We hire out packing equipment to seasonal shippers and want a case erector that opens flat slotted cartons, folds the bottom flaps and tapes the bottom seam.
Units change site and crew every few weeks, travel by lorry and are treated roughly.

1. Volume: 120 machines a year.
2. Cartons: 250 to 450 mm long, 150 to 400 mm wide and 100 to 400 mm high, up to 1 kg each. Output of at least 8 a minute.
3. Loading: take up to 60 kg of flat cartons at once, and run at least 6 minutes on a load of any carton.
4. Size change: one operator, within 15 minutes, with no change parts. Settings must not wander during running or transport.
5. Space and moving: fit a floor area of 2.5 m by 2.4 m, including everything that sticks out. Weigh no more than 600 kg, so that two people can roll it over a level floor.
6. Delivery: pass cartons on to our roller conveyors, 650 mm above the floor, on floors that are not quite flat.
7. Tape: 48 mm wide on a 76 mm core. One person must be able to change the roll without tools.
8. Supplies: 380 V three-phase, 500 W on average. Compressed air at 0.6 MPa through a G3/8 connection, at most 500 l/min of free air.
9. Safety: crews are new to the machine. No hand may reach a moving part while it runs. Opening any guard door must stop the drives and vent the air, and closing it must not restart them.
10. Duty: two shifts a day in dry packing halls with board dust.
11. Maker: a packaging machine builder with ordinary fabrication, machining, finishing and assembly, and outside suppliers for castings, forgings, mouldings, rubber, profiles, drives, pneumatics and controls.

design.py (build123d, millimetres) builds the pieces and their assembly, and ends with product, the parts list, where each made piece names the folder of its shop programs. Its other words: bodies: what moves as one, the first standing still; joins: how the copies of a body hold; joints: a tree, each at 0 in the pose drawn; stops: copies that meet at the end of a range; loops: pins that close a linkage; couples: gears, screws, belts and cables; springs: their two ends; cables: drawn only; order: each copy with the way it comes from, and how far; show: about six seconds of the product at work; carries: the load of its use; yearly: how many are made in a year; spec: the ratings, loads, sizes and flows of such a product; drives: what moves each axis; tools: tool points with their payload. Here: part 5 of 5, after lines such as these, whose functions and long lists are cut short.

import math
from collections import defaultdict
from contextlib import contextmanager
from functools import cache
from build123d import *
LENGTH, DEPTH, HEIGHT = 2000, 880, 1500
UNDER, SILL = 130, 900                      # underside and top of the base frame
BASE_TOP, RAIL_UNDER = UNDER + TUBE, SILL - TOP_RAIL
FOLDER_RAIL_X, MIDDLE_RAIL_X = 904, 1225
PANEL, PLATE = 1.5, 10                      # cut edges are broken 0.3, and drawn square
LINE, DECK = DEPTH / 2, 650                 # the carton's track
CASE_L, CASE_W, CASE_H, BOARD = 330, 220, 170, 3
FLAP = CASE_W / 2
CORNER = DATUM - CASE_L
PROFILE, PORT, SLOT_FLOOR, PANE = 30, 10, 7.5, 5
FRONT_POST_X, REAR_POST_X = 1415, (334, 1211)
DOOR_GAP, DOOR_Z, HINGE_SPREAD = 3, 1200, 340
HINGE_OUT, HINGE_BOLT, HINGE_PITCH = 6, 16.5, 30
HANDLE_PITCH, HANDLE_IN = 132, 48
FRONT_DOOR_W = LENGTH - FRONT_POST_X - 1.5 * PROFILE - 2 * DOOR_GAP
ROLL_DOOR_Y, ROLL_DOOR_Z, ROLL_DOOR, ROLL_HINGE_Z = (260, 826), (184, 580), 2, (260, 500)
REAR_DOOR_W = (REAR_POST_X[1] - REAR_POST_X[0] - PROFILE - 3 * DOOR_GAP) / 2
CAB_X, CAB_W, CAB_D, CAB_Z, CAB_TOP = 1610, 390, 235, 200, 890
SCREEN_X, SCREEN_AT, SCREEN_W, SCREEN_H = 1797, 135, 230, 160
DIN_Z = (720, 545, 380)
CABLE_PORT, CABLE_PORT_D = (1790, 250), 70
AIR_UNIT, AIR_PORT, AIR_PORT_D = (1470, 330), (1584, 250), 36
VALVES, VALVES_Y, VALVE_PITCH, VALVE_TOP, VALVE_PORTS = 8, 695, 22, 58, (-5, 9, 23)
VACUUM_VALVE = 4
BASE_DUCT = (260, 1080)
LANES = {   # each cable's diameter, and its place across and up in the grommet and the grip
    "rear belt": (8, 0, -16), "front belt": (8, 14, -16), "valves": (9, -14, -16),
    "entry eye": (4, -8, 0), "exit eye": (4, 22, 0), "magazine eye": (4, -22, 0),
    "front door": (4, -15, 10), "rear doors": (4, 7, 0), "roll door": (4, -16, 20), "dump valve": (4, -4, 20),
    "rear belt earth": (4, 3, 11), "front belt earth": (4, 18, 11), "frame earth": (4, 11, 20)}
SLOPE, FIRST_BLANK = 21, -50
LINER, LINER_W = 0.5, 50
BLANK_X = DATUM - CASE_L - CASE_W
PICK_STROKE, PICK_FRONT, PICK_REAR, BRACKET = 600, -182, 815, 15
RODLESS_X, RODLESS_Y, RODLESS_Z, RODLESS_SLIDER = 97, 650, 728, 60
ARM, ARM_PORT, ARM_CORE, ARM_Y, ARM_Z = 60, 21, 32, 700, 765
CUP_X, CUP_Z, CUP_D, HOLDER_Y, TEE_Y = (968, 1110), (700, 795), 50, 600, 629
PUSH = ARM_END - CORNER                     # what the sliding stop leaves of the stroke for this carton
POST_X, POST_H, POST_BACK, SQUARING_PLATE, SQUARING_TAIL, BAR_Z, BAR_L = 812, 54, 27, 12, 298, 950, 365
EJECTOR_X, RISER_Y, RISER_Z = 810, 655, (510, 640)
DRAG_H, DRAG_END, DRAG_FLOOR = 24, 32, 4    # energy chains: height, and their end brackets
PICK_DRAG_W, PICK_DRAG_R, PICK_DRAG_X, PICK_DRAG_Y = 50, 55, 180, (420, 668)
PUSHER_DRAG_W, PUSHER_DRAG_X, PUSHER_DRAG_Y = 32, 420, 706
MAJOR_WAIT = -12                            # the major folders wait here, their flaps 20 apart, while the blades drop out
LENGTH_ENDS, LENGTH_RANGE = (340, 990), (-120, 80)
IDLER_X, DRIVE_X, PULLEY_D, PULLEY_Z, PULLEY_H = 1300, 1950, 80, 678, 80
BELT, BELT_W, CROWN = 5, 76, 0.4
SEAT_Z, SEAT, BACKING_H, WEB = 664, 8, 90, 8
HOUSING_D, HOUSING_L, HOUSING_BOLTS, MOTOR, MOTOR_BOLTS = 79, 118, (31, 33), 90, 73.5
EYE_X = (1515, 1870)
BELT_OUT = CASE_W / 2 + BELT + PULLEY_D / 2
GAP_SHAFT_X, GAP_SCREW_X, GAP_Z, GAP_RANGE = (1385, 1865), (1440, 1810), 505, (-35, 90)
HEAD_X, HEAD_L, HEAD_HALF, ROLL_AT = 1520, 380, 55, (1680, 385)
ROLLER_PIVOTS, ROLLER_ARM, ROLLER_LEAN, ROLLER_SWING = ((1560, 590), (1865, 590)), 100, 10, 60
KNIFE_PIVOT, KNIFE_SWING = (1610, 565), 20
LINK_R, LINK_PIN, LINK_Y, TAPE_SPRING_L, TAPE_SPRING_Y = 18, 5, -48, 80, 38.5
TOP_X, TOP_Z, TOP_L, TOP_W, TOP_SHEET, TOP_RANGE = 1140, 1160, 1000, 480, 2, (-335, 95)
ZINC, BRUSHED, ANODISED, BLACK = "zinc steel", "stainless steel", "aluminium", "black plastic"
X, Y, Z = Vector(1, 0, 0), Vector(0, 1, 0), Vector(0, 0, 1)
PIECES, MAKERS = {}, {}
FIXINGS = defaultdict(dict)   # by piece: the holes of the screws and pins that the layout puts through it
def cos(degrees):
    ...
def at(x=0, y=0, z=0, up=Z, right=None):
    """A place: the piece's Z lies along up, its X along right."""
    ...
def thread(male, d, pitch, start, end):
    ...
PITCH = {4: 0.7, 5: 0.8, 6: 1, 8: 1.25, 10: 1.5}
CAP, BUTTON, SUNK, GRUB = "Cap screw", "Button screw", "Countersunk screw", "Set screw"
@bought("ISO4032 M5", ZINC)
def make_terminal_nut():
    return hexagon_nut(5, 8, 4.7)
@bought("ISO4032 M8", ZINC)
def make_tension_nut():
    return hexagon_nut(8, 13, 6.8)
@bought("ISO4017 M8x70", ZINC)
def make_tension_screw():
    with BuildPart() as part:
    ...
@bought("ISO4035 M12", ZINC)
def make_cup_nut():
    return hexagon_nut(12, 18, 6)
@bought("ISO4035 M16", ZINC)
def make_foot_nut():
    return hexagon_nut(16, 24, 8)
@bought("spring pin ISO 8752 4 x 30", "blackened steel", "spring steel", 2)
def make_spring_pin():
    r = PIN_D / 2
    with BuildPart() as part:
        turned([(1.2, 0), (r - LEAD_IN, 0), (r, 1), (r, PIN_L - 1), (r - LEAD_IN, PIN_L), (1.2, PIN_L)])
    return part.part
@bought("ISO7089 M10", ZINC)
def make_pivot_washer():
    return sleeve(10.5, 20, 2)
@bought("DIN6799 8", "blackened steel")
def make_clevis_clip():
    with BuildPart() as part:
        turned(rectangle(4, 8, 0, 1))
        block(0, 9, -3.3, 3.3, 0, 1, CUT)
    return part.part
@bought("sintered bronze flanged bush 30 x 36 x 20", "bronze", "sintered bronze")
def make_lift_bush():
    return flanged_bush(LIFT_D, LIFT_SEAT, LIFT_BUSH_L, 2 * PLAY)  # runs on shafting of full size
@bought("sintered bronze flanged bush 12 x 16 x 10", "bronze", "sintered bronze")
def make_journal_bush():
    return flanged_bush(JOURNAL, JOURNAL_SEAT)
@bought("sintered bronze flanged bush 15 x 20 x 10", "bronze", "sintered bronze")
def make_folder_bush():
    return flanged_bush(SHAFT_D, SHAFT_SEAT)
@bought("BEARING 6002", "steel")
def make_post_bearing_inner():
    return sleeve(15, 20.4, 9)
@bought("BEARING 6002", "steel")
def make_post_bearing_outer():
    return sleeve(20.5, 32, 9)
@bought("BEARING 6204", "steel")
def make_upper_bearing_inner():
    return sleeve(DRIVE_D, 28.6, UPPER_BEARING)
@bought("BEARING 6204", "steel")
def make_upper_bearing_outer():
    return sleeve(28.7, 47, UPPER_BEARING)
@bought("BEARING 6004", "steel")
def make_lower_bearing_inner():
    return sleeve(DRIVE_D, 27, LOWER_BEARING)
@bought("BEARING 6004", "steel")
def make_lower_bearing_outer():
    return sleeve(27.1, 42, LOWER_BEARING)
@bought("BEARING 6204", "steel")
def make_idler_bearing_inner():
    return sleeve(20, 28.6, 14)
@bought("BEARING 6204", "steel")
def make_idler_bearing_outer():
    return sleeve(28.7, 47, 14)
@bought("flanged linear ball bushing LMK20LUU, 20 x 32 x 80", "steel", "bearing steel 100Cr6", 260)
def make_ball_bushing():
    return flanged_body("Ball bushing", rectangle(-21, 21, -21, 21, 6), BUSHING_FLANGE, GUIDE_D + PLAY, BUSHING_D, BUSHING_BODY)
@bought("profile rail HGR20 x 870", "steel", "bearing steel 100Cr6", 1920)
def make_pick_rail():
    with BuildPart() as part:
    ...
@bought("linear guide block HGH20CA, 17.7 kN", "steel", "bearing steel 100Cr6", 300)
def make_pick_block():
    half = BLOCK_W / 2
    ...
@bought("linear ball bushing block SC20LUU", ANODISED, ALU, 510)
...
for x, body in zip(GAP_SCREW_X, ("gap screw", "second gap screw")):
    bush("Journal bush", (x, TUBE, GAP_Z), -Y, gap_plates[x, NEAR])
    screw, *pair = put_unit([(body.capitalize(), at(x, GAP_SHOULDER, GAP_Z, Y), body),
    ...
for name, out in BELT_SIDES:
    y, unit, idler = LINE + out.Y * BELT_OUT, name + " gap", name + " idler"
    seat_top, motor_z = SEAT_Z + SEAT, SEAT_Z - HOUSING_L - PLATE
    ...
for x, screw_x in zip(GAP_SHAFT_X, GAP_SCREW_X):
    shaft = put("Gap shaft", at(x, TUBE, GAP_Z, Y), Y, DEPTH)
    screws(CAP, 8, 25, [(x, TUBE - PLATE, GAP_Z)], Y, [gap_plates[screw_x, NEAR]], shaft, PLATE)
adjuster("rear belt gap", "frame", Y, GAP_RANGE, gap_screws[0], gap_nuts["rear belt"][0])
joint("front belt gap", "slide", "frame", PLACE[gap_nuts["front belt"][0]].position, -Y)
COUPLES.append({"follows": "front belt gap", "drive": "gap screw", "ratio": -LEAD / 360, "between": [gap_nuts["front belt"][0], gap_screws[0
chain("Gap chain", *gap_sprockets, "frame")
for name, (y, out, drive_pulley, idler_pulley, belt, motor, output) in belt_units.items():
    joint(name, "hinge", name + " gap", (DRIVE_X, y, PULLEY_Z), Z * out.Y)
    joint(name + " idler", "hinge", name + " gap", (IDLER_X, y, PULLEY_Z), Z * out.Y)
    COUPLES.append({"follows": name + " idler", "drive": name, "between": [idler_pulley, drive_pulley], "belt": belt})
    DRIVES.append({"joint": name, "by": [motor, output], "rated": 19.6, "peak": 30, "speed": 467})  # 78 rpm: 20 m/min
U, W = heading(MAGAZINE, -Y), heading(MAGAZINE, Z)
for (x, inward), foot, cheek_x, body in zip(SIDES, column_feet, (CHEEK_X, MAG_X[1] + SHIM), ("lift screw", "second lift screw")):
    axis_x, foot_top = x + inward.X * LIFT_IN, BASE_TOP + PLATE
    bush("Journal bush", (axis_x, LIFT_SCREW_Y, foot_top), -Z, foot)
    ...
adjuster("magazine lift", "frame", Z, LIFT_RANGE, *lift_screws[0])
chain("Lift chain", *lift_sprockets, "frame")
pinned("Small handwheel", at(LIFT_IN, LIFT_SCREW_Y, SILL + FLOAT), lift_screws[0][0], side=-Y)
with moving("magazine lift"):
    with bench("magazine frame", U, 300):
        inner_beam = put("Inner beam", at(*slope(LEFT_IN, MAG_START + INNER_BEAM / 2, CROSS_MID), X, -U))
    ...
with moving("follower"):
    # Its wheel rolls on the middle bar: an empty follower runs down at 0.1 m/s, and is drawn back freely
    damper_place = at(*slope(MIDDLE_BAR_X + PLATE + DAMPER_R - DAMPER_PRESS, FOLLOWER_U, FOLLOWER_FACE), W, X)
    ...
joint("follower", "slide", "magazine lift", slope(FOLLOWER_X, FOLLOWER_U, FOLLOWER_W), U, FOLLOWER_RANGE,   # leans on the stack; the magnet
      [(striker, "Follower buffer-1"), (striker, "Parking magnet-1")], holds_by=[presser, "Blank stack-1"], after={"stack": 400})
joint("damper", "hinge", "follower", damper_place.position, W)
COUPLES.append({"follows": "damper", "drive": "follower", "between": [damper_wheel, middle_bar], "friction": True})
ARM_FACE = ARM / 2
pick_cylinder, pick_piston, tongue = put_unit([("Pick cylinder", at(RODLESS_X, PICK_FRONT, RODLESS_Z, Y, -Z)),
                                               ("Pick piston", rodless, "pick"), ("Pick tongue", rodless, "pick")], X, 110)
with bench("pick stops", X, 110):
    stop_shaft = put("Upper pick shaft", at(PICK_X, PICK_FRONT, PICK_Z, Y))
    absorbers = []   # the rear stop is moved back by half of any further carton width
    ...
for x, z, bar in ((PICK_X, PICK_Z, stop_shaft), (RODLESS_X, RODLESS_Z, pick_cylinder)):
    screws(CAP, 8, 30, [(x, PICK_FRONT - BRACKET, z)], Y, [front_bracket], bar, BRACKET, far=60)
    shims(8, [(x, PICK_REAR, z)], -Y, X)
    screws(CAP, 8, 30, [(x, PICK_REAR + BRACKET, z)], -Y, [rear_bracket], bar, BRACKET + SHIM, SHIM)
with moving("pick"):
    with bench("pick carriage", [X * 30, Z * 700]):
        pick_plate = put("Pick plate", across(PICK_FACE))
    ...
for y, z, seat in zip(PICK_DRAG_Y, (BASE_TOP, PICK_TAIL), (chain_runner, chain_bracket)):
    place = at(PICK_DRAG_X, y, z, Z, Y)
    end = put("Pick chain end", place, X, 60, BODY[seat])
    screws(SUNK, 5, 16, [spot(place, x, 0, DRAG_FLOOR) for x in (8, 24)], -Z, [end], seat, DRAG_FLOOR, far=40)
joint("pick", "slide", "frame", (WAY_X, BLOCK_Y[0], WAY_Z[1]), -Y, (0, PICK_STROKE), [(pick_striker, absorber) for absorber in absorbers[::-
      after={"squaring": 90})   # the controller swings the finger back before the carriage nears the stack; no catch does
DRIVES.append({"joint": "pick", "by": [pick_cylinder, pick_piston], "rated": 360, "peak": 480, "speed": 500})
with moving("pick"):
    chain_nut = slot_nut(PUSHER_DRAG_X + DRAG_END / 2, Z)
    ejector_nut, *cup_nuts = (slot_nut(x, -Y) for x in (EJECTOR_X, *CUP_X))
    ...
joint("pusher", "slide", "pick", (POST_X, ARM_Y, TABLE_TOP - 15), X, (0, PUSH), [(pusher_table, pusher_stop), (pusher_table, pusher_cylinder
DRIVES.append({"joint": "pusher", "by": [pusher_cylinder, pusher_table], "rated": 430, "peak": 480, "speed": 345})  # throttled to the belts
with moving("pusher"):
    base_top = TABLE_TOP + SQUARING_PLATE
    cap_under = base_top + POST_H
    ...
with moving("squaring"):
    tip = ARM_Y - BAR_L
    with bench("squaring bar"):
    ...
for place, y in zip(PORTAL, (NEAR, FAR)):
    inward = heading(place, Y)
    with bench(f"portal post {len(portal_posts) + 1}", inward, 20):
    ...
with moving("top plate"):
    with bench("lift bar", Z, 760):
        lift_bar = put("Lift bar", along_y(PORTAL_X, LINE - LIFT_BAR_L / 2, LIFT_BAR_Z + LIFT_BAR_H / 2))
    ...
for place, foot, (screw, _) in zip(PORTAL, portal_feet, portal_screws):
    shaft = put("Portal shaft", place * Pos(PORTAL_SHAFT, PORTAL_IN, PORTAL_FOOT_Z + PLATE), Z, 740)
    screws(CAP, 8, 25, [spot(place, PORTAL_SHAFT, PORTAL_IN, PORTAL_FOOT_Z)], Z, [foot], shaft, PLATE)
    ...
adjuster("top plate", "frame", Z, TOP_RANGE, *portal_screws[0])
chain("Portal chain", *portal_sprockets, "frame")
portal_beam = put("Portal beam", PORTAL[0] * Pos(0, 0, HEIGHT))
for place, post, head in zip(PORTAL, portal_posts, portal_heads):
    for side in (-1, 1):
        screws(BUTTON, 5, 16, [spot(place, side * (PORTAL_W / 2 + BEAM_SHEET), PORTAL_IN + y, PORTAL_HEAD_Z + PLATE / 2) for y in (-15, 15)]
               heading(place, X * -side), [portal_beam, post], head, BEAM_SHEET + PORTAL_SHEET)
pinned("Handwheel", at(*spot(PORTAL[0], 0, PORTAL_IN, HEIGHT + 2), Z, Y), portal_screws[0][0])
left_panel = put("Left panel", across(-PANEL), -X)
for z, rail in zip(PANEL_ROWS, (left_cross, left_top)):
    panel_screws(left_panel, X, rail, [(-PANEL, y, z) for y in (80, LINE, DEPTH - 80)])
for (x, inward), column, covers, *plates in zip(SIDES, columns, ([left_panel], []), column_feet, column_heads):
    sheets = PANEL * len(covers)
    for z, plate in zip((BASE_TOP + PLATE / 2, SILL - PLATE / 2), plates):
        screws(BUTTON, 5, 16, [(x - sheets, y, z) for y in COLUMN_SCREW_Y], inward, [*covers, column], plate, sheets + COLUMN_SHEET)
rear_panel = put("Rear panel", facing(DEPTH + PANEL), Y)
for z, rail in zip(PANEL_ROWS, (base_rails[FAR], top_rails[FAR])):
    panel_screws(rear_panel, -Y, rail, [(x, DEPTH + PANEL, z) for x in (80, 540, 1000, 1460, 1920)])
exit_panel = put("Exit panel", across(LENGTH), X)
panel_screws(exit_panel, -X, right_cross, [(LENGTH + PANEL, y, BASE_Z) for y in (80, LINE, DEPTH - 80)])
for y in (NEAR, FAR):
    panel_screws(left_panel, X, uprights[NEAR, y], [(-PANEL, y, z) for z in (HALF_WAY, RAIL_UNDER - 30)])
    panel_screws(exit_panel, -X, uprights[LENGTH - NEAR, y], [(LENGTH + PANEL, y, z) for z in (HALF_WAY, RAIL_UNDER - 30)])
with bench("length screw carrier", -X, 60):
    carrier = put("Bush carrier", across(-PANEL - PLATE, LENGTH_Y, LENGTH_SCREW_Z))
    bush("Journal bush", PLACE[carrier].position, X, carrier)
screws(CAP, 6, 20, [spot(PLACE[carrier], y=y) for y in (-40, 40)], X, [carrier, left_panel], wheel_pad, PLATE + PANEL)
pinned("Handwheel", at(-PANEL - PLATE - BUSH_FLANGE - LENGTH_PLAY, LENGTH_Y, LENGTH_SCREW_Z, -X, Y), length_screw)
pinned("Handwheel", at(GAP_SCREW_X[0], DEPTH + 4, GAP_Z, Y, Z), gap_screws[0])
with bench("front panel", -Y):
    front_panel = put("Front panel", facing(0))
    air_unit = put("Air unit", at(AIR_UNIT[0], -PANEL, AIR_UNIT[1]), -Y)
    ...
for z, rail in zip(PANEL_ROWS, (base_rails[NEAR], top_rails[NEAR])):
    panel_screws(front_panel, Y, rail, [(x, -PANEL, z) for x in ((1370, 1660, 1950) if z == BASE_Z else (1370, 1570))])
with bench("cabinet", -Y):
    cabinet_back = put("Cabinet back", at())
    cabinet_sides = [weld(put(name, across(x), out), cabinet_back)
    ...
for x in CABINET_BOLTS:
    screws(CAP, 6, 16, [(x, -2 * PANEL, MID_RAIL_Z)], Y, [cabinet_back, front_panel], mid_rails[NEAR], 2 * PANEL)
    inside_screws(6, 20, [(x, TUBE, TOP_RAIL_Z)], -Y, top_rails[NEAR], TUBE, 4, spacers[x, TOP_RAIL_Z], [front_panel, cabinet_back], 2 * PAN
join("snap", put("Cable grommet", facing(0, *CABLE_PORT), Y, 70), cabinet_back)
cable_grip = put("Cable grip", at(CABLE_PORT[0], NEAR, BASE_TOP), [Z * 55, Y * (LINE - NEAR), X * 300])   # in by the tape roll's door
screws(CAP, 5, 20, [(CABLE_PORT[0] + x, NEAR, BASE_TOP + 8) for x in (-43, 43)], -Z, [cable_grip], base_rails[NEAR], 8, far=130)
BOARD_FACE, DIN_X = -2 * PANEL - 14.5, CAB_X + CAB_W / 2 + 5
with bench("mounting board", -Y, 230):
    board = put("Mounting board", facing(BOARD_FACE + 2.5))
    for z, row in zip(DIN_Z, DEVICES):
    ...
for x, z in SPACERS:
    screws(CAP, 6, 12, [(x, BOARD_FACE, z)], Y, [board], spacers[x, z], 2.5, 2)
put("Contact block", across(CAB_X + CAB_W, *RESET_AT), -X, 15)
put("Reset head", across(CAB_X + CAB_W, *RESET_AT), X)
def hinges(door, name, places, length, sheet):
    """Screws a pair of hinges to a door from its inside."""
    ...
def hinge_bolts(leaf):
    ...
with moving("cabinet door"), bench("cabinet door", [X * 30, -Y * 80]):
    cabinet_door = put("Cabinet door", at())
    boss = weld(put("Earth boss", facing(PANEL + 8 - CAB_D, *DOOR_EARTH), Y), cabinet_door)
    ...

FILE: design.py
for leaf, _ in pairs:
    screws(BUTTON, 5, 16, hinge_bolts(leaf), -X, [leaf, cabinet_sides[1]], None)
    nuts([point - X * (HINGE_OUT + PANEL) for point in hinge_bolts(leaf)], -X)
joint("cabinet door", "hinge", "frame", PLACE[pairs[0][0]].position, Z, (0, 90), [(cabinet_door, cabinet_sides[0]), pairs[0]], after={"lock": 90})
joint("lock", "hinge", "cabinet door", lock.position, -Y, holds_by=[lock_cam, keeper])   # a quarter turn between stops inside the lock

# ---------------------------------------------------------------- 9. tape head, guard and doors

rollers = [at(x, LINE, z) * Rot(0, way * ROLLER_LEAN, 0) for (x, z), way in zip(ROLLER_PIVOTS, (1, -1))]
link_ends = [Vector(x, LINE + LINK_Y, z) for x, z in LINK_PINS]
spring_ends = [[Vector(x, LINE + TAPE_SPRING_Y, z) for x, z in ends] for ends in zip(SPRING_ANCHORS, (LINK_PINS[1], KNIFE_PIN))]
tape_head, applying, _, buffing, _, knife, _, _, *tape_springs = put_unit([
    ("Tape head frame", at(y=LINE)),
    ("Roller arm", rollers[0], "applying arm"), ("Tape roller", rollers[0], "applying arm"),
    ("Buffing arm", rollers[1], "buffing arm"), ("Tape roller", rollers[1], "buffing arm"),
    ("Tape knife", at(KNIFE_PIVOT[0], LINE, KNIFE_PIVOT[1]) * Rot(0, KNIFE_LEAN, 0), "knife"),
    ("Arm link", at(*link_ends[0], Y, (link_ends[1] - link_ends[0]).normalized()), "arm link"),
    ("Tape roll", at(ROLL_AT[0], LINE - 24, ROLL_AT[1], Y)),
    *(("Tape spring", at(*anchor, Z, (end - anchor).normalized())) for anchor, end in spring_ends)], Z, 400)
join("rests", tape_head, *taper_sides)   # lifts out for service
for name, copy, swing in (("applying arm", applying, ROLLER_SWING), ("knife", knife, KNIFE_SWING)):
    joint(name, "hinge", "frame", PLACE[copy].position, Y, (0, swing), [(copy, tape_head)] * 2)
joint("buffing arm", "hinge", "frame", PLACE[buffing].position, -Y)   # the link folds it down ahead of the carton
joint("arm link", "hinge", "applying arm", link_ends[0], Y)
LOOPS.append({"between": ["arm link", "buffing arm"], "at": listed(link_ends[1]), "axis": listed(Y)})
SPRINGS = [{"copy": copy, "from": ["frame", listed(anchor)], "to": [body, listed(end)]}
           for copy, (anchor, end), body in zip(tape_springs, spring_ends, ("buffing arm", "knife"))]

outside, grip_y = LENGTH + PANEL, ROLL_DOOR_Y[0] + HANDLE_IN
roll_switch = at(outside - ROLL_DOOR - 10, grip_y - 15, BASE_TOP, Z, -Y)
switch = put("Door switch", roll_switch, Z, 30)
screws(CAP, 4, 16, [spot(roll_switch, side, 0, 6) for side in (-17, 17)], -Z, [switch], right_cross, 6)
with moving("roll door"), bench("roll door", X):
    door = put("Roll door", across(outside - ROLL_DOOR))
    handle = put("Bow handle", at(outside, grip_y, sum(ROLL_DOOR_Z) / 2, X, Z), X)
    screws(BUTTON, 6, 12, [spot(PLACE[handle], x, 0, -ROLL_DOOR) for x in (-HANDLE_PITCH / 2, HANDLE_PITCH / 2)], X, [door], handle, ROLL_DOOR)
    strike = join("glue", put("Door strike", roll_switch, -X), door)
    pairs = hinges(door, "roll door", [at(outside + HINGE_OUT, ROLL_DOOR_Y[1] + DOOR_GAP / 2, z, Z, Y) for z in ROLL_HINGE_Z], 8, ROLL_DOOR)
for leaf, _ in pairs:
    screws(BUTTON, 5, 16, hinge_bolts(leaf), -X, [leaf, exit_panel], uprights[LENGTH - NEAR, FAR], HINGE_OUT + PANEL)
joint("roll door", "hinge", "frame", PLACE[pairs[0][0]].position, Z, (0, 90), [(strike, switch), pairs[0]])

EDGE = PROFILE / 2
LEFT, RIGHT, FRONT, REAR, LOW, HIGH = EDGE, LENGTH - EDGE, EDGE, DEPTH - EDGE, SILL + EDGE, HEIGHT - EDGE
left_sill = put("Left guard sill", along_y(LEFT, PROFILE, LOW))
screws(BUTTON, 5, 40, [(LEFT + PORT, y, SILL + PROFILE) for y in (120, LINE, DEPTH - 120)], -Z, [left_sill], left_top, PROFILE)
rear_sill = put("Rear guard sill", across(PROFILE, REAR, LOW))
screws(BUTTON, 5, 40, [(x, REAR - PORT, SILL + PROFILE) for x in (150, 600, 1100, 1850)], -Z, [rear_sill], top_rails[FAR], PROFILE)
front_sill = put("Front guard sill", across(FRONT_POST_X + EDGE, FRONT, LOW))
screws(BUTTON, 5, 40, [(x, FRONT + PORT, SILL + PROFILE) for x in (1470, 1880)], -Z, [front_sill], top_rails[NEAR], PROFILE)
posts = {(x, y): put(name, at(x, y, SILL), Z, 60) for name, x, y in (
    ("Front left post", LEFT, FRONT), ("Rear left post", LEFT, REAR), ("Front right post", RIGHT, FRONT),
    ("Rear right post", RIGHT, REAR), ("Front door post", FRONT_POST_X, FRONT))}


def butt(rail, x, y, z, way):
    """Two screws through a post into the ports of a rail: the upper ports along X, the lower along Y, so that they pass each other."""
    middle = Vector(x, y, z + (PORT if way.X else -PORT)) - way * EDGE
    screws(BUTTON, 5, 45, [middle + way.cross(Z) * side for side in (-PORT, PORT)], way, [posts[x, y]], rail, PROFILE)


for rail, x, y, way in ((left_sill, LEFT, FRONT, Y), (left_sill, LEFT, REAR, -Y), (rear_sill, LEFT, REAR, X), (rear_sill, RIGHT, REAR, -X),
                        (front_sill, FRONT_POST_X, FRONT, X), (front_sill, RIGHT, FRONT, -X)):
    butt(rail, x, y, LOW, way)
for x in REAR_POST_X:
    pin(Vector(x - PORT, REAR - PORT, SILL + PROFILE), Z, rear_sill, reach=PROFILE)
    posts[x, REAR] = put("Rear door post", at(x, REAR, SILL + PROFILE), Z, 60)
for name, bay, place in (("End pane", END_BAY, across(LEFT - PANE / 2, FRONT + PANE_IN, LOW + PANE_IN)),
                         ("Narrow pane", NARROW_BAY, facing(REAR + PANE / 2, LEFT + PANE_IN, LOW + PANE_IN)),
                         ("Wide pane", WIDE_BAY, facing(REAR + PANE / 2, REAR_POST_X[1] + PANE_IN, LOW + PANE_IN))):
    width = bay - 2 * PANE_IN
    with bench(name.lower(), Z, GUARD_H):
        pane = put(name, place)
        for u, v, out in ((70, 0, -Y), (width - 70, 0, -Y), (width / 2, PANE_H, Y), (0, PANE_H / 2, -X), (width, PANE_H / 2, X)):
            join("glue", put("Glazing block", place * at(u, v, PANE / 2, out), heading(place, out), 10), pane)
guard_rails = {y: put(name, across(PROFILE, y, HIGH), come) for name, y, come in (("Front guard rail", FRONT, -Y), ("Rear guard rail", REAR, Z))}
for y, rail in guard_rails.items():
    butt(rail, LEFT, y, HIGH, X)
    butt(rail, RIGHT, y, HIGH, -X)
for x in (LEFT, RIGHT):
    rail = put("End guard rail", along_y(x, PROFILE, HIGH))
    butt(rail, x, FRONT, HIGH, Y)
    butt(rail, x, REAR, HIGH, -Y)
for (x, y), post in posts.items():
    if x in (LEFT, RIGHT):
        join("press", put("Post cap", at(x, y, HEIGHT)), post)
    else:
        screws(BUTTON, 5, 45, [(x + side, y + side, HEIGHT) for side in (-PORT, PORT)], -Z, [guard_rails[y]], post, PROFILE)

for name, piece, width, x, y, right, out in (
        ("front door", "Front door", FRONT_DOOR_W, RIGHT, FRONT, X, -Y),
        ("left rear door", "Rear door", REAR_DOOR_W, REAR_POST_X[0], REAR, -X, Y),
        ("right rear door", "Rear door", REAR_DOOR_W, REAR_POST_X[1], REAR, X, Y)):
    up, edge = out.cross(right), Vector(x, y, DOOR_Z) - right * (EDGE + DOOR_GAP) + out * (EDGE - PANE)
    grip = edge - right * (width - HANDLE_IN)
    catches = [("Door switch", at(grip.X, y, HEIGHT - PROFILE, -Z, Z.cross(out)), guard_rails[y])]
    catches += [("Magnet catch", at(grip.X, y, SILL + PROFILE, Z, out.cross(Z)), rear_sill)] * (y == REAR)
    fitted = []
    for catch, place, rail in catches:
        fitted.append(put(catch, place, out))
        screws(CAP, 4, 25, [spot(place, side, 0, 6) for side in (-17, 17)], heading(place, -Z), fitted[-1:], rail, 6 + EDGE - SLOT_FLOOR, 3)
    with moving(name), bench(name, out):
        door = put(piece, at(*edge, out, right))
        handle = put("Bow handle", at(*(grip + out * PANE), out, Z), out)
        screws(BUTTON, 6, 16, [grip + Z * z for z in (-HANDLE_PITCH / 2, HANDLE_PITCH / 2)], out, [door], handle, PANE)
        strikes = [join("glue", put("Door strike", place, -out), door) for _, place, _ in catches]
        axis = edge + right * DOOR_GAP / 2 + out * (PANE + HINGE_OUT)
        pairs = hinges(door, name, [at(*(axis + Z * z), up, right) for z in (-HINGE_SPREAD / 2, HINGE_SPREAD / 2)], 10, PANE)
    for leaf, _ in pairs:
        screws(BUTTON, 5, 25, hinge_bolts(leaf), -out, [leaf], posts[x, y], HINGE_OUT + EDGE - SLOT_FLOOR, 3)
    joint(name, "hinge", "frame", axis, up, (0, 90), [(strikes[0], fitted[0]), pairs[0]])

# ---------------------------------------------------------------- the work: a stack of blanks, and one carton on the cups

stack = put("Blank stack", at(BLANK_X, FIRST_BLANK, DECK - FLAP + LINER / cos(SLOPE)), Z, 300, "stack")
joint("stack", "slide", "magazine lift", PLACE[stack].position, Z, (0, 400), comes_out=True, lifts_off=True)
carton = put("Carton", at(CORNER, LINE, DECK), Z, 200, "carton")
joint("carton", "slide", "frame", PLACE[carton].position, X, (0, 1300), loose=True,
      after={"applying arm": ROLLER_SWING, "knife": KNIFE_SWING})

# ---------------------------------------------------------------- wiring and tubes, all
#
# 380 V three-phase, 6 A: mains lead 5G1.5 > gland > isolator > breaker C6; earth to the terminal strip, and from there
#   to a screw of its own on the cabinet, its door, the frame and each motor plate.
#   Belt motors, 200 W and 0.7 A each (3.5 A at start): a contactor with overload relay each > terminal strip > 4G1 lead.
# 24 V, 5 A: the fused power supply, fed by the breaker. PLC 0.4 A, touch panel 0.4 A, coils and valves 1.2 A, sensors 0.4 A.
#   Stop button, four door switches in series and reset button > safety relay, two channels; both contactors' mirror contacts
#   lie in its reset loop. Its contacts feed the contactor coils, the valve terminal and the dump valve, each in series with
#   a PLC output, so a stop cuts the motors and vents the air. Its signal contact tells the PLC, which then drops all outputs:
#   reset only makes the machine ready, with the air still off. Start on the touch panel sets the valves as they stood, lets
#   the air in, and runs the machine home in order and on.
#   PLC outputs: ten valve solenoids, the dump valve, two contactor coils. PLC inputs: 17 reed switches and the vacuum switch,
#   through the valve terminal's multi-core; three light sensors and two overload contacts, through the terminal strip; the
#   safety relay.
# Air, 0.6 MPa, 450 l/min: G3/8 inlet > filter, regulator, soft-start and dump valve > 10 mm tube > valve terminal > two 6 mm
#   tubes to each cylinder. After a stop the soft start fills the cylinders slowly, and opens fully at half pressure.
#   The major folders have the 5/3 valves, and a third reed switch at which they wait for the blades.
#   The 3/2 valve > one tube > ejector > a 6 mm tube to each row of cups: a tee on the first cup, an elbow on the last.

CABLES = []
POWER, SIGNAL, AIR, EARTH = "black rubber", "#c9cacd plastic", "#b9c6d6 plastic", "#7fb81e plastic"
VALVE_RUN = BASE_TOP + VALVE_TOP + 27       # height at which the lowest tube leaves the valves
VALVE_LINES = ((6, AIR), (6, AIR), (4, SIGNAL))   # what leaves each valve: two tubes and the lead of the end switches


def run(start, *moves):
    """The corners of a way: each move is a point, or (axis, coordinate) to go along one axis."""
    corners = [Vector(start)]
    for move in moves:
        along = isinstance(move, tuple) and isinstance(move[0], Vector)
        corners.append(corners[-1] + move[0] * (move[1] - corners[-1].dot(move[0])) if along else Vector(move))
    return corners


def lead(d, finish, *legs):
    """A cable or tube. Each leg is (body, corners), tied to that body; between two legs it hangs free."""
    through = []
    for body, corners in legs:
        ways = [(b - a).normalized() for a, b in zip(corners, corners[1:])]
        room = [(b - a).length * (0.95 if k in (0, len(ways) - 1) else 0.49) for k, (a, b) in enumerate(zip(corners, corners[1:]))]
        points = [(corners[0], ways[0])]
        for k, corner in enumerate(corners[1:-1]):
            leg = min(4 * d, *room[k:k + 2])
            points += [(corner - ways[k] * leg, ways[k]), (corner + ways[k + 1] * leg, ways[k + 1])]
        through += [[body, listed(point), listed(way)] for point, way in points + [(corners[-1], ways[-1])]]
    CABLES.append({"d": d, "finish": finish, "through": through})


def wire(d, finish, start, *moves):
    lead(d, finish, ("frame", run(start, *moves)))


# In the cabinet
PLC_TOP, PLC_LOW, RELAY_TOP, RELAY_LOW = DIN_Z[0] + 45, DIN_Z[0] - 45, DIN_Z[0] + 50, DIN_Z[0] - 50
SUPPLY_TOP, SUPPLY_LOW, BREAKER_TOP, BREAKER_LOW = DIN_Z[0] + 62, DIN_Z[0] - 62, DIN_Z[1] + 42, DIN_Z[1] - 42
CONTACTOR_TOP, CONTACTOR_LOW, STRIP_TOP, STRIP_LOW = DIN_Z[1] + 40, DIN_Z[1] - 80, DIN_Z[2] + 28, DIN_Z[2] - 28
wire(10, POWER, (GLAND_AT[0], DEPTH, 6), (Y, GLAND_AT[1]), (Z, 300), (1965, -111, 400), spot(ISOLATOR_PLACE, 10, 0, -135), spot(ISOLATOR_PLACE, 10, 0, -62))   # mains
wire(8, POWER, spot(ISOLATOR_PLACE, -23, 0, -52), (X, 1700), (Z, 622), (Y, -55), (Z, BREAKER_TOP))
wire(6, POWER, (1700, -68, BREAKER_LOW), (Z, 470), (X, 1748), (Z, 615), (X, 1796), (Z, CONTACTOR_TOP))
wire(6, POWER, (1795, -50, CONTACTOR_TOP), (Z, 612), (X, 1845), (Z, CONTACTOR_TOP))
wire(6, POWER, (1685, -62, BREAKER_LOW), (Z, 440), (X, 1915), (Z, SUPPLY_LOW))
for x in (1790, 1850):
    wire(6, POWER, (x, -45, CONTACTOR_LOW), (Z, STRIP_TOP))
wire(4, SIGNAL, (1925, -60, SUPPLY_TOP), (Z, 800), (X, 1880), (Z, RELAY_TOP))              # 24 V
wire(4, SIGNAL, (1925, -40, SUPPLY_TOP), (Z, 800), (X, 1825), (Z, PLC_TOP))
wire(4, SIGNAL, (1868, -75, RELAY_LOW), (Z, CONTACTOR_TOP))                                 # coils
wire(4, SIGNAL, (1805, -78, PLC_LOW), (Z, CONTACTOR_TOP))
wire(4, SIGNAL, (1868, -92, RELAY_LOW), (Z, 625), (X, 1838), (Z, CONTACTOR_TOP))            # mirror contacts
wire(4, SIGNAL, (1830, -80, CONTACTOR_TOP), (Z, 602), (X, 1775), (Z, CONTACTOR_TOP))
wire(4, SIGNAL, (1868, -58, RELAY_LOW), (Z, 650), (X, 1830), (Z, PLC_LOW))                  # signal contact
wire(6, SIGNAL, (1882, -42, RELAY_LOW), (Z, STRIP_TOP))                                     # doors, dump valve and the valves' supply
wire(10, SIGNAL, (1748, -42, PLC_LOW), (Z, STRIP_TOP))                                      # inputs and outputs, the dump valve's too
wire(6, SIGNAL, spot(CONSOLE, SCREEN_X, -75, -32), (SCREEN_X, -62, 800), (Z, PLC_TOP))      # touch panel
wire(4, SIGNAL, spot(STOP_PLACE, 0, 0, -48), spot(STOP_PLACE, 0, 0, -74), (X, 1872), (Y, -95), (Z, RELAY_TOP))
wire(4, SIGNAL, (CAB_X + CAB_W - 48, *RESET_AT), (X, 1875), (Z, DIN_Z[0]), (Y, BOARD_FACE - 120))
wire(4, EARTH, (EARTH_AT[0] + 11, EARTH_AT[1], STRIP_LOW), (Z, CAB_Z + PANEL + 12))
wire(4, EARTH, spot(ISOLATOR_PLACE, 0, 23, -50), spot(ISOLATOR_PLACE, 0, 78, -50), (Z, 470), (1930, -45, 440), (Z, STRIP_TOP))
lead(4, EARTH, ("frame", run((1930, -30, STRIP_LOW), (Z, 270), (X, 1978), (Y, -90))), ("cabinet door", [door_earth + Y * 15, door_earth]))


def from_cabinet(lane, *moves):
    """From the terminal strip through its own place in the grommet and the grip."""
    _, side, up = LANES[lane]
    x, y = CABLE_PORT[0] + side, -38 + up / 2
    return "frame", run((x + 2 * side, y, STRIP_LOW), (Z, 335), (x, y, CABLE_PORT[1] + up + 45), (Z, CABLE_PORT[1] + up), *moves)


lead(4, EARTH, from_cabinet("frame earth", (Y, 70), (X, frame_earth.X), (Y, NEAR), frame_earth))
for name, out in BELT_SIDES:
    box = Vector(DRIVE_X - 62, LINE + out.Y * BELT_OUT, SEAT_Z - HOUSING_L - PLATE - 193)
    middle = box.Y + out.Y * sum(GAP_RANGE) / 2
    lead(8, POWER, from_cabinet(name, (Y, middle), (X, 1845)), (name + " gap", [box - Z * 15, box]))
    lead(4, EARTH, from_cabinet(name + " earth", (Y, middle + out.Y * 45), (X, 1822)),
         (name + " gap", run(motor_earths[name], (X, 1843), (Y, box.Y + out.Y * 50), (Z, 420))[::-1]))
lead(9, SIGNAL, from_cabinet("valves", (Y, FAR + 10), (X, 1700), (1620, FAR + 10, BASE_TOP + 5), (X, 1440), (1375, FAR - 55, BASE_TOP + 12),
                             (Y, VALVES_Y - 99), (X, MIDDLE_RAIL_X + 50)))   # over the bridge and along the rear rail
for x, lane, anchor in zip(EYE_X, ("entry eye", "exit eye"), (1550, 1900)):
    eye = Vector(x - 27, LINE - BELT_OUT, SEAT_Z + SEAT + BACKING_H + 9)
    lead(4, SIGNAL, from_cabinet(lane, (Y, 198), (X, anchor)), ("front belt gap", run(eye, (X, x - 41), (Y, 225), (Z, 420))[::-1]))
eye = spot(stack_eye, -27, 0, 6)
lead(4, SIGNAL, from_cabinet("magazine eye", (Y, 72), (X, 980), (Y, -20)), ("magazine lift", [eye + U * 16 - W * 70, eye + U * 16, eye]))
front_switch, left_switch, right_switch = (PLACE[f"Door switch-{k}"].position - Z * 7 for k in (2, 3, 4))
port = spot(roll_switch, 0, -8, 7)
lead(4, SIGNAL, from_cabinet("roll door", (Y, port.Y), (X, 1840), (1920, port.Y, port.Z), port))
lead(4, SIGNAL, from_cabinet("front door", (Y, 58), (X, FRONT_POST_X - 3), (Z, SILL), (FRONT_POST_X - 3, 38, SILL + 45),
                             (Z, front_switch.Z), (X, front_switch.X), (Y, FRONT + 8)))
lead(4, SIGNAL, from_cabinet("rear doors", (Y, 818), (X, 1345), (Z, LOW), (Y, 843), (X, REAR_POST_X[1]), (Z, right_switch.Z), (X, right_switch.X + 5), (Y, REAR - 8)))
wire(4, SIGNAL, right_switch - X * 5 - Y * 8, (Y, 843), (X, left_switch.X), (Y, REAR - 8))
lead(4, SIGNAL, from_cabinet("dump valve", (Y, 85), (X, AIR_PORT[0] + 6), (AIR_PORT[0] + 6, 40, AIR_PORT[1] + 6), (Y, -26), (Z, AIR_UNIT[1] + 40), (X, AIR_UNIT[0] + 68)))
wire(10, AIR, (AIR_UNIT[0] + 75, -42, AIR_UNIT[1]), (X, AIR_PORT[0] - 2), (Z, AIR_PORT[1] - 4), (Y, 66), (X, CABLE_PORT[0] - 28), (Y, FAR - 5), (X, 1690),
     (1610, FAR - 5, BASE_TOP + 5.5), (X, 1450), (1350, VALVES_Y + 99, BASE_TOP + 12), (X, MIDDLE_RAIL_X + 50))


def from_valve(valve, line, level, *moves):
    start = (MIDDLE_RAIL_X + VALVE_PORTS[line], VALVES_Y + VALVE_PITCH * (valve - (VALVES - 1) / 2), BASE_TOP + VALVE_TOP)
    return "frame", run(start, (Z, level), *moves)


def through_duct(valve, line, *moves):
    row, y = VALVES - 1 - valve, FAR + 12 * (line - 1)
    return from_valve(valve, line, VALVE_RUN + 10 * row, (Y, y), (X, 1160), (BASE_DUCT[1] + 30, y, BASE_TOP + 12 + 11 * row), *moves)


def into_barrel(name, line, length):
    """The last stretch to a pivot cylinder's rear port, front port or switches."""
    x, y = ((30, 37), (158, 37), (95, 22))[line]
    return name + " barrel", [spot(BARRELS[name], x, 37 + length), spot(BARRELS[name], x, y)]


def over_to_pick(valve, line, lane, top, *moves):
    """Through the duct, along the runner and through the energy chain; then up the pick plate to the given height."""
    x, layer = PICK_DRAG_X + 8 * (lane % 4 - 1.5), 4 if lane < 4 else -4
    low, high = BASE_TOP + DRAG_H / 2 + layer, PICK_TAIL + DRAG_H / 2 - layer
    return (through_duct(valve, line, (X, x), (Y, 790), (x, 720, low), (Y, PICK_DRAG_Y[0])),
            ("pick", run((x, PICK_DRAG_Y[1], high), (Y, 715 + layer), (Z, 370), (x, RISER_Y + layer, 470), (Z, top), *moves)))

def energy_chain(fixed, moving_end, offsets):
    """Its links, between the brackets, are drawn as round bands of its height"""
    for side in offsets:
        ends = [(BODY[end], [spot(PLACE[end], x, side, DRAG_H / 2) for x in (0, -10)]) for end in (fixed, moving_end)]
        lead(DRAG_H - 2, BLACK, ends[0], (ends[1][0], ends[1][1][::-1]))


energy_chain("Pick chain end-1", "Pick chain end-2", (-12, 12))
energy_chain("Pusher chain end-1", "Pusher chain end-2", (-4, 4))
for line, (d, finish) in enumerate(VALVE_LINES):
    apart = 8 * line
    end = into_barrel("leading minor", line, 80)
    lead(d, finish, from_valve(0, line, VALVE_RUN + 16 - apart, (X, end[1][0].X), (Y, 555), (Z, 330)), end)
    end = into_barrel("rear major", line, 10)
    lead(d, finish, from_valve(1, line, VALVE_RUN + apart, (X, 1160 - apart), (Y, end[1][0].Y + 70)), end)
    lead(d, finish, from_valve(2, line, VALVE_RUN + apart, (X, 1060)), into_barrel("front major", line, 10))
    end = into_barrel("trailing minor", line, 100)
    lead(d, finish, from_valve(3, line, VALVE_RUN + apart, (X, end[1][0].X + sum(LENGTH_RANGE) / 2)), end)
    beside, inside = ARM_Y - 27 + 7 * line, PUSHER_DRAG_Y + 7 * (line - 1)   # tied on top of the arm, and in the pusher's chain
    lead(d, finish, *over_to_pick(6, line, line, ARM_TOP + 4, (260, beside, ARM_TOP + 4), (X, PUSHER_X)))
    fixed, rising = over_to_pick(5, line, 4 + line, ARM_TOP + 12, (260, beside, ARM_TOP + 12), (X, 340), (400, beside, ARM_TOP + 48), (X, PUSHER_X - 6),
                                 (PUSHER_X - 6, inside, ARM_TOP + DRAG_H / 2), (X, PUSHER_DRAG_X))
    carried = "pusher", run((POST_X - SQUARING_TAIL, inside, base_top + DRAG_H / 2), (X, POST_X - SQUARING_TAIL + 20))
    body, (corner, port) = into_barrel("squaring", line, 22)
    lead(d, finish, fixed, rising, carried, (body, [corner - X * 20, corner, port]))
EJECTOR_Y, SLOT_Y = ARM_Y - ARM_FACE - 10, ARM_Y - ARM_FACE
for line, lane, depth, start, leave, up, end in ((0, 3, 8, 240, 660, 0, 57), (2, 7, 2.5, 300, 610, 11, 45)):   # in the arm's front slot, clear of the finger
    lead(*VALVE_LINES[line], *over_to_pick(VACUUM_VALVE, line, lane, ARM_Z, (X, start), (start + 50, SLOT_Y + depth, ARM_Z), (X, leave),
                                           (leave + 45, EJECTOR_Y, ARM_Z), (leave + 75, EJECTOR_Y, ARM_Z + up), (X, EJECTOR_X - end)))
for z, side in zip(CUP_Z, (-7, 7)):
    lead(6, AIR, ("pick", run((EJECTOR_X + 55, EJECTOR_Y, ARM_Z + side), (X, 885), (930, TEE_Y, z), (X, CUP_X[0] - 15))))
    lead(6, AIR, ("pick", run((CUP_X[0] + 15, TEE_Y, z), (X, CUP_X[1] - 15))))
lead(6, AIR, through_duct(7, 0, (X, 88), (Y, PICK_FRONT + 13), (Z, 560), (28, PICK_FRONT + 15, 640), (Z, RODLESS_Z), (X, RODLESS_X - 42)))
lead(6, AIR, through_duct(7, 1, (X, 110), (Y, 775), (X, 60), (28, 775, 260), (Z, 650), (28, PICK_REAR - 15, RODLESS_Z), (X, RODLESS_X - 42)))
lead(4, SIGNAL, through_duct(7, 2, (X, 122), (Y, 760), (X, 66), (38, 760, 250), (Z, 660), (38, PICK_REAR - 25, RODLESS_Z - 16), (X, RODLESS_X - 24)))

# ---------------------------------------------------------------- product

for name, entry in PIECES.items():
    taps = [thread(False, d, PITCH[d], listed(start), listed(start + way * depth)) for kind, d, start, way, depth in FIXINGS[name].values() if kind == "tapped"]
    if taps and "bought" in entry:
        entry["threads"] = entry.get("threads", []) + taps


@cache
def shape_of(name):
    return MAKERS[name]()


def copies(name):
    return [place * shape_of(name) for place in COPIES[name]]


def carried_to(x, seconds, **more):
    turn = round(math.degrees(x / (PULLEY_D / 2 + BELT / 2)))
    return {"move": {"carton": x, "front belt": turn, "rear belt": turn, **{name.replace("_", " "): to for name, to in more.items()}},
            "seconds": seconds, "steady": True}


product = {
    "name": "Case erector with bottom taper",
    "yearly": 120,
    "pieces": PIECES,
    "bodies": {body: [copy for copy in BODY if BODY[copy] == body] for body in dict.fromkeys(BODY.values())},
    "joins": JOINS,
    "joints": JOINTS,
    "stops": STOPS,
    "loops": LOOPS,
    "couples": COUPLES,
    "springs": SPRINGS,
    "drives": DRIVES,
    "tools": [{"on": "Suction cup-1", "at": [CUP_X[0], LINE + CASE_W / 2, CUP_Z[0]], "payload_kg": 1}],
    "carries": [{"on": [fixed_rail, moving_rail], "newtons": 600}],
    "cables": CABLES,
    "order": ORDER,
    "show": [
        {"move": {"top plate": DECK + CASE_H + FLAP + BOARD - TOP_Z}, "seconds": 0.5},
        carried_to(PUSH, 0.8, pusher=PUSH),
        carried_to(365, 0.26, pusher=185),
        carried_to(395, 0.09, pusher=155, applying_arm=27),            # the carton runs on to the first roller
        carried_to(455, 0.17, pusher=95, applying_arm=ROLLER_SWING),
        carried_to(495, 0.12, pusher=55, knife=KNIFE_SWING),
        carried_to(550, 0.16, pusher=0),
        carried_to(905, 1.03, squaring=90, front_major=-90, rear_major=-90),
        carried_to(930, 0.07, knife=0),                                # its tail lets the knife cut, and then the rollers wipe
        carried_to(1090, 0.47, applying_arm=0, pick=220),
        {"move": {"pick": PICK_STROKE}, "seconds": 0.8},
        {"move": {"pick": 450}, "seconds": 0.3},
        {"move": {"pick": 200, "squaring": 0}, "seconds": 0.5},
        {"move": {"pick": 0}, "seconds": 0.4},
        {"move": {"leading minor": 90, "trailing minor": 90}, "seconds": 0.3},
        {"move": {"front major": MAJOR_WAIT, "rear major": MAJOR_WAIT}, "seconds": 0.35},
        {"move": {"leading minor": 0, "trailing minor": 0}, "seconds": 0.3},
        {"move": {"front major": 0, "rear major": 0}, "seconds": 0.1},
    ],
    "spec": {"grams": 450000, "volts": 380, "watts": 500,
             # the flow is the cups' suction, 0.85 bar below the room's pressure
             "flows": [{"of": "air", "bar": 0.85, "in": [x, LINE + CASE_W / 2 + 4, CUP_Z[0]], "out": [x - 13, TEE_Y, CUP_Z[0]], "bore": 3} for x in CUP_X]},
}

if __name__ == "__main__":
    assembly = Compound(children=[
        *copies("Front base rail"),  # Front base rail
        *copies("Left cross rail"),  # Left cross rail
        *copies("Folder cross rail"),  # Folder cross rail
        *copies("Middle cross rail"),  # Middle cross rail
        *copies("Right cross rail"),  # Right cross rail
        *copies("Rear base rail"),  # Rear base rail
        *copies("Chain runner"),  # Chain runner
        *copies("Cable bridge"),  # Cable bridge
        *copies("Way upright"),  # Way upright
        *copies("Upright"),  # Upright
        *copies("Hinge upright"),  # Hinge upright
        *copies("Corner upright"),  # Corner upright
        *copies("Long mid rail"),  # Long mid rail
        *copies("Front mid rail"),  # Front mid rail
        *copies("Rear mid rail"),  # Rear mid rail
        *copies("Short upright"),  # Short upright
        *copies("Rear top rail"),  # Rear top rail
        *copies("Front top rail"),  # Front top rail
        *copies("Left top rail"),  # Left top rail
        *copies("Rail cap"),  # Rail cap
        *copies("Foot pad"),  # Foot pad
        *copies("Wheel pad"),  # Wheel pad
        *copies("Rear pick bracket"),  # Rear pick bracket
        *copies("Front gap plate"),  # Front gap plate
        *copies("Rear gap plate"),  # Rear gap plate
        *copies("Lift column"),  # Lift column
        *copies("Column foot"),  # Column foot
        *copies("Front pick bracket"),  # Front pick bracket
        *copies("Chain trough"),  # Chain trough
        *copies("Chain rest"),  # Chain rest
        *copies("Levelling foot"),  # Levelling foot
        *copies("Foot nut"),  # Foot nut
        *copies("Castor fork"),  # Castor fork
        *copies("Castor wheel"),  # Castor wheel
        *copies("Valve bank"),  # Valve bank
        *copies("Rivet nut M5"),  # Rivet nut M5
        *copies("Base duct"),  # Base duct
        *copies("Earth lug"),  # Earth lug
        *copies("Way tube"),  # Way tube
        *copies("Way rung"),  # Way rung
        *copies("Way pad"),  # Way pad
        *copies("Pick rail"),  # Pick rail
        *copies("Pick block"),  # Pick block
        *copies("Rivet nut M8"),  # Rivet nut M8
        *copies("Length slider"),  # Length slider
        *copies("Slider face"),  # Slider face
        *copies("Ball bushing"),  # Ball bushing
        *copies("Red plate"),  # Red plate
        *copies("Lower red arm"),  # Lower red arm
        *copies("Red web"),  # Red web
        *copies("Red nose"),  # Red nose
        *copies("Upper red arm"),  # Upper red arm
        *copies("Red hood"),  # Red hood
        *copies("Folder bush"),  # Folder bush
        *copies("Trailing shaft"),  # Trailing shaft
        *copies("Blade hub"),  # Blade hub
        *copies("Folder blade"),  # Folder blade
        *copies("Spring pin"),  # Spring pin
        *copies("Shaft collar"),  # Shaft collar
        *copies("Crank"),  # Crank
        *copies("Cylinder barrel"),  # Cylinder barrel
        *copies("Cylinder rod"),  # Cylinder rod
        *copies("Cylinder pivot"),  # Cylinder pivot
        *copies("Pivot washer"),  # Pivot washer
        *copies("Clevis pin"),  # Clevis pin
        *copies("Clevis clip"),  # Clevis clip
        *copies("Length screw"),  # Length screw
        *copies("Lead nut"),  # Lead nut
        *copies("Length shaft"),  # Length shaft
        *copies("Length plate"),  # Length plate
        *copies("Journal bush"),  # Journal bush
        *copies("Shim pack 8"),  # Shim pack 8
        *copies("Major shaft"),  # Major shaft
        *copies("Folder bar"),  # Folder bar
        *copies("Bowed arm"),  # Bowed arm
        *copies("Major plate"),  # Major plate
        *copies("Leading shaft"),  # Leading shaft
        *copies("Taper side"),  # Taper side
        *copies("Flap ramp"),  # Flap ramp
        *copies("Taper foot"),  # Taper foot
        *copies("Deck"),  # Deck
        *copies("Gap screw"),  # Gap screw
        *copies("Gap nut"),  # Gap nut
        *copies("Bush carrier"),  # Bush carrier
        *copies("Sprocket"),  # Sprocket
        *copies("Second gap screw"),  # Second gap screw
        *copies("Belt seat"),  # Belt seat
        *copies("Belt web"),  # Belt web
        *copies("Belt backing"),  # Belt backing
        *copies("Tension lug"),  # Tension lug
        *copies("Drive housing"),  # Drive housing
        *copies("Lower bearing inner"),  # Lower bearing inner
        *copies("Lower bearing outer"),  # Lower bearing outer
        *copies("Drive sleeve"),  # Drive sleeve
        *copies("Upper bearing inner"),  # Upper bearing inner
        *copies("Upper bearing outer"),  # Upper bearing outer
        *copies("Drive shaft"),  # Drive shaft
        *copies("Hub key"),  # Hub key
        *copies("Coupling"),  # Coupling
        *copies("Pulley spacer"),  # Pulley spacer
        *copies("Pulley key"),  # Pulley key
        *copies("Drive pulley"),  # Drive pulley
        *copies("End washer"),  # End washer
        *copies("Motor plate"),  # Motor plate
        *copies("Gearmotor"),  # Gearmotor
        *copies("Gearmotor shaft"),  # Gearmotor shaft
        *copies("Motor hub"),  # Motor hub
        *copies("Coupling spider"),  # Coupling spider
        *copies("Idler stud"),  # Idler stud
        *copies("Tension block"),  # Tension block
        *copies("Tension nut"),  # Tension nut
        *copies("Tension screw"),  # Tension screw
        *copies("Idler pulley"),  # Idler pulley
        *copies("Idler bearing inner"),  # Idler bearing inner
        *copies("Idler bearing outer"),  # Idler bearing outer
        *copies("Idler sleeve"),  # Idler sleeve
        *copies("Side belt"),  # Side belt
        *copies("Belt cover"),  # Belt cover
        *copies("Rivet nut M6"),  # Rivet nut M6
        *copies("Photo eye"),
        *copies("Rivet nut M4"),  # Rivet nut M4
        *copies("Gap shaft"),  # Gap shaft
        *copies("Gap chain"),  # Gap chain
        *copies("Lift cheek"),  # Lift cheek
        *copies("Lift shelf"),  # Lift shelf
        *copies("Lift bush"),  # Lift bush
        *copies("Lift screw"),  # Lift screw
        *copies("Lift shaft"),  # Lift shaft
        *copies("Column head"),  # Column head
        *copies("Second lift screw"),  # Second lift screw
        *copies("Lift chain"),  # Lift chain
        *copies("Small handwheel"),  # Small handwheel
        *copies("Inner beam"),  # Inner beam
        *copies("Left beam"),  # Left beam
        *copies("Right beam"),  # Right beam
        *copies("Front beam"),  # Front beam
        *copies("Beam cap"),  # Beam cap
        *copies("Rod plate"),  # Rod plate
        *copies("Follower buffer"),  # Follower buffer
        *copies("Parking magnet"),  # Parking magnet
        *copies("Moving rail"),  # Moving rail
        *copies("Moving bearer"),  # Moving bearer
        *copies("Blank stop"),  # Blank stop
        *copies("Stop lip"),  # Stop lip
        *copies("Rail liner"),  # Rail liner
        *copies("Magazine shaft"),  # Magazine shaft
        *copies("Guide screw"),  # Guide screw
        *copies("Second guide screw"),  # Second guide screw
        *copies("Middle bar"),  # Middle bar
        *copies("Shim pack 6"),  # Shim pack 6
        *copies("Guide chain"),  # Guide chain
        *copies("Magazine handwheel"),  # Magazine handwheel
        *copies("Centre finger"),  # Centre finger
        *copies("Fixed rail"),  # Fixed rail
        *copies("Fixed bearer"),  # Fixed bearer
        *copies("Follower slide"),  # Follower slide
        *copies("Follower post"),  # Follower post
        *copies("Follower striker"),  # Follower striker
        *copies("Follower block"),  # Follower block
        *copies("Follower rod"),  # Follower rod
        *copies("Follower damper"),  # Follower damper
        *copies("Damper wheel"),  # Damper wheel
        *copies("Pressure plate"),  # Pressure plate
        *copies("Post clamp"),  # Post clamp
        *copies("Bow handle"),  # Bow handle
        *copies("Clamp knob"),  # Clamp knob
        *copies("Pick cylinder"),  # Pick cylinder
        *copies("Pick piston"),  # Pick piston
        *copies("Pick tongue"),  # Pick tongue
        *copies("Upper pick shaft"),  # Upper pick shaft
        *copies("Stop block"),  # Stop block
        *copies("Shock absorber"),  # Shock absorber
        *copies("Absorber nut"),  # Absorber nut
        *copies("Pick plate"),  # Pick plate
        *copies("Pick arm"),  # Pick arm
        *copies("Pick striker"),  # Pick striker
        *copies("Chain bracket"),  # Chain bracket
        *copies("Riser duct"),  # Riser duct
        *copies("Pick chain end"),  # Pick chain end
        *copies("Slot nut"),  # Slot nut
        *copies("Pusher chain end"),  # Pusher chain end
        *copies("Ejector"),  # Ejector
        *copies("Cup spacer"),  # Cup spacer
        *copies("Cup holder"),  # Cup holder
        *copies("Suction cup"),  # Suction cup
        *copies("Cup stem"),  # Cup stem
        *copies("Cup nut"),  # Cup nut
        *copies("Cup tee"),  # Cup tee
        *copies("Cup elbow"),  # Cup elbow
        *copies("Pusher cylinder"),  # Pusher cylinder
        *copies("Pusher table"),  # Pusher table
        *copies("Pusher stop"),  # Pusher stop
        *copies("Pusher strap"),  # Pusher strap
        *copies("Squaring base"),  # Squaring base
        *copies("Post bearing inner"),  # Post bearing inner
        *copies("Post bearing outer"),  # Post bearing outer
        *copies("Squaring post"),  # Squaring post
        *copies("Squaring shaft"),  # Squaring shaft
        *copies("Squaring cap"),  # Squaring cap
        *copies("Squaring bar"),  # Squaring bar
        *copies("Squaring finger"),  # Squaring finger
        *copies("Portal post"),  # Portal post
        *copies("Portal foot"),  # Portal foot
        *copies("Lift bar"),  # Lift bar
        *copies("Lift slider"),  # Lift slider
        *copies("Front portal screw"),  # Front portal screw
        *copies("Rear portal screw"),  # Rear portal screw
        *copies("Top plate"),  # Top plate
        *copies("Hanger"),  # Hanger
        *copies("Plate carrier"),  # Plate carrier
        *copies("Portal shaft"),  # Portal shaft
        *copies("Portal head"),  # Portal head
        *copies("Post cover"),  # Post cover
        *copies("Portal chain"),  # Portal chain
        *copies("Portal beam"),  # Portal beam
        *copies("Handwheel"),  # Handwheel
        *copies("Left panel"),  # Left panel
        *copies("Rear panel"),  # Rear panel
        *copies("Exit panel"),  # Exit panel
        *copies("Front panel"),  # Front panel
        *copies("Air unit"),  # Air unit
        *copies("Terminal nut"),  # Terminal nut
        *copies("Air grommet"),  # Air grommet
        *copies("Cabinet back"),  # Cabinet back
        *copies("Left cabinet side"),  # Left cabinet side
        *copies("Right cabinet side"),  # Right cabinet side
        *copies("Board spacer"),  # Board spacer
        *copies("Console"),  # Console
        *copies("Lock keeper"),  # Lock keeper
        *copies("Touch panel"),  # Touch panel
        *copies("Touch glass"),  # Touch glass
        *copies("Contact block"),  # Contact block
        *copies("Stop mushroom"),  # Stop mushroom
        *copies("Isolator"),  # Isolator
        *copies("Isolator plate"),  # Isolator plate
        *copies("Isolator knob"),  # Isolator knob
        *copies("Earth stud"),  # Earth stud
        *copies("Mains gland"),  # Mains gland
        *copies("Gland nut"),  # Gland nut
        *copies("Cable grommet"),  # Cable grommet
        *copies("Cable grip"),  # Cable grip
        *copies("Mounting board"),  # Mounting board
        *copies("Din rail"),  # Din rail
        *copies("Plc"),  # Plc
        *copies("Safety relay"),  # Safety relay
        *copies("Power supply"),  # Power supply
        *copies("Breaker"),  # Breaker
        *copies("Contactor"),  # Contactor
        *copies("Terminal strip"),  # Terminal strip
        *copies("Reset head"),  # Reset head
        *copies("Cabinet door"),  # Cabinet door
        *copies("Earth boss"),  # Earth boss
        *copies("Lock case"),  # Lock case
        *copies("Lock cam"),  # Lock cam
        *copies("Lock bezel"),  # Lock bezel
        *copies("Hinge fixed leaf"),  # Hinge fixed leaf
        *copies("Hinge door leaf"),  # Hinge door leaf
        *copies("Tape head frame"),  # Tape head frame
        *copies("Roller arm"),  # Roller arm
        *copies("Tape roller"),  # Tape roller
        *copies("Buffing arm"),  # Buffing arm
        *copies("Tape knife"),  # Tape knife
        *copies("Arm link"),  # Arm link
        *copies("Tape roll"),  # Tape roll
        *copies("Tape spring"),  # Tape spring
        *copies("Door switch"),  # Door switch
        *copies("Roll door"),  # Roll door
        *copies("Door strike"),  # Door strike
        *copies("Left guard sill"),  # Left guard sill
        *copies("Rear guard sill"),  # Rear guard sill
        *copies("Front guard sill"),  # Front guard sill
        *copies("Front left post"),  # Front left post
        *copies("Rear left post"),  # Rear left post
        *copies("Front right post"),  # Front right post
        *copies("Rear right post"),  # Rear right post
        *copies("Front door post"),  # Front door post
        *copies("Rear door post"),  # Rear door post
        *copies("End pane"),  # End pane
        *copies("Glazing block"),  # Glazing block
        *copies("Narrow pane"),  # Narrow pane
        *copies("Wide pane"),  # Wide pane
        *copies("Front guard rail"),  # Front guard rail
        *copies("Rear guard rail"),  # Rear guard rail
        *copies("End guard rail"),  # End guard rail
        *copies("Post cap"),  # Post cap
        *copies("Front door"),  # Front door
        *copies("Magnet catch"),  # Magnet catch
        *copies("Rear door"),  # Rear door
        *copies("Blank stack"),  # Blank stack
        *copies("Carton"),  # Carton
        *copies("Button screw M4x20"),  # Button screw M4x20
        *copies("Button screw M4x6"),  # Button screw M4x6
        *copies("Button screw M5x10"),  # Button screw M5x10
        *copies("Button screw M5x12"),  # Button screw M5x12
        *copies("Button screw M5x16"),  # Button screw M5x16
        *copies("Button screw M5x25"),  # Button screw M5x25
        *copies("Button screw M5x40"),  # Button screw M5x40
        *copies("Button screw M5x45"),  # Button screw M5x45
        *copies("Button screw M5x8"),  # Button screw M5x8
        *copies("Button screw M6x12"),  # Button screw M6x12
        *copies("Button screw M6x16"),  # Button screw M6x16
        *copies("Button screw M6x20"),  # Button screw M6x20
        *copies("Cap screw M10x40"),  # Cap screw M10x40
        *copies("Cap screw M10x45"),  # Cap screw M10x45
        *copies("Cap screw M4x16"),  # Cap screw M4x16
        *copies("Cap screw M4x20"),  # Cap screw M4x20
        *copies("Cap screw M4x25"),  # Cap screw M4x25
        *copies("Cap screw M5x10"),  # Cap screw M5x10
        *copies("Cap screw M5x12"),  # Cap screw M5x12
        *copies("Cap screw M5x16"),  # Cap screw M5x16
        *copies("Cap screw M5x20"),  # Cap screw M5x20
        *copies("Cap screw M5x25"),  # Cap screw M5x25
        *copies("Cap screw M5x35"),  # Cap screw M5x35
        *copies("Cap screw M5x8"),  # Cap screw M5x8
        *copies("Cap screw M6x12"),  # Cap screw M6x12
        *copies("Cap screw M6x16"),  # Cap screw M6x16
        *copies("Cap screw M6x20"),  # Cap screw M6x20
        *copies("Cap screw M6x25"),  # Cap screw M6x25
        *copies("Cap screw M6x30"),  # Cap screw M6x30
        *copies("Cap screw M6x35"),  # Cap screw M6x35
        *copies("Cap screw M6x70"),  # Cap screw M6x70
        *copies("Cap screw M6x80"),  # Cap screw M6x80
        *copies("Cap screw M8x12"),  # Cap screw M8x12
        *copies("Cap screw M8x16"),  # Cap screw M8x16
        *copies("Cap screw M8x20"),  # Cap screw M8x20
        *copies("Cap screw M8x25"),  # Cap screw M8x25
        *copies("Cap screw M8x30"),  # Cap screw M8x30
        *copies("Countersunk screw M4x12"),  # Countersunk screw M4x12
        *copies("Countersunk screw M5x16"),  # Countersunk screw M5x16
        *copies("Countersunk screw M5x20"),  # Countersunk screw M5x20
        *copies("Countersunk screw M6x12"),  # Countersunk screw M6x12
        *copies("Countersunk screw M6x20"),  # Countersunk screw M6x20
        *copies("Countersunk screw M6x25"),  # Countersunk screw M6x25
        *copies("Countersunk screw M8x45"),  # Countersunk screw M8x45
        *copies("Set screw M6x20"),  # Set screw M6x20
        *copies("Set screw M6x8"),  # Set screw M6x8
    ])
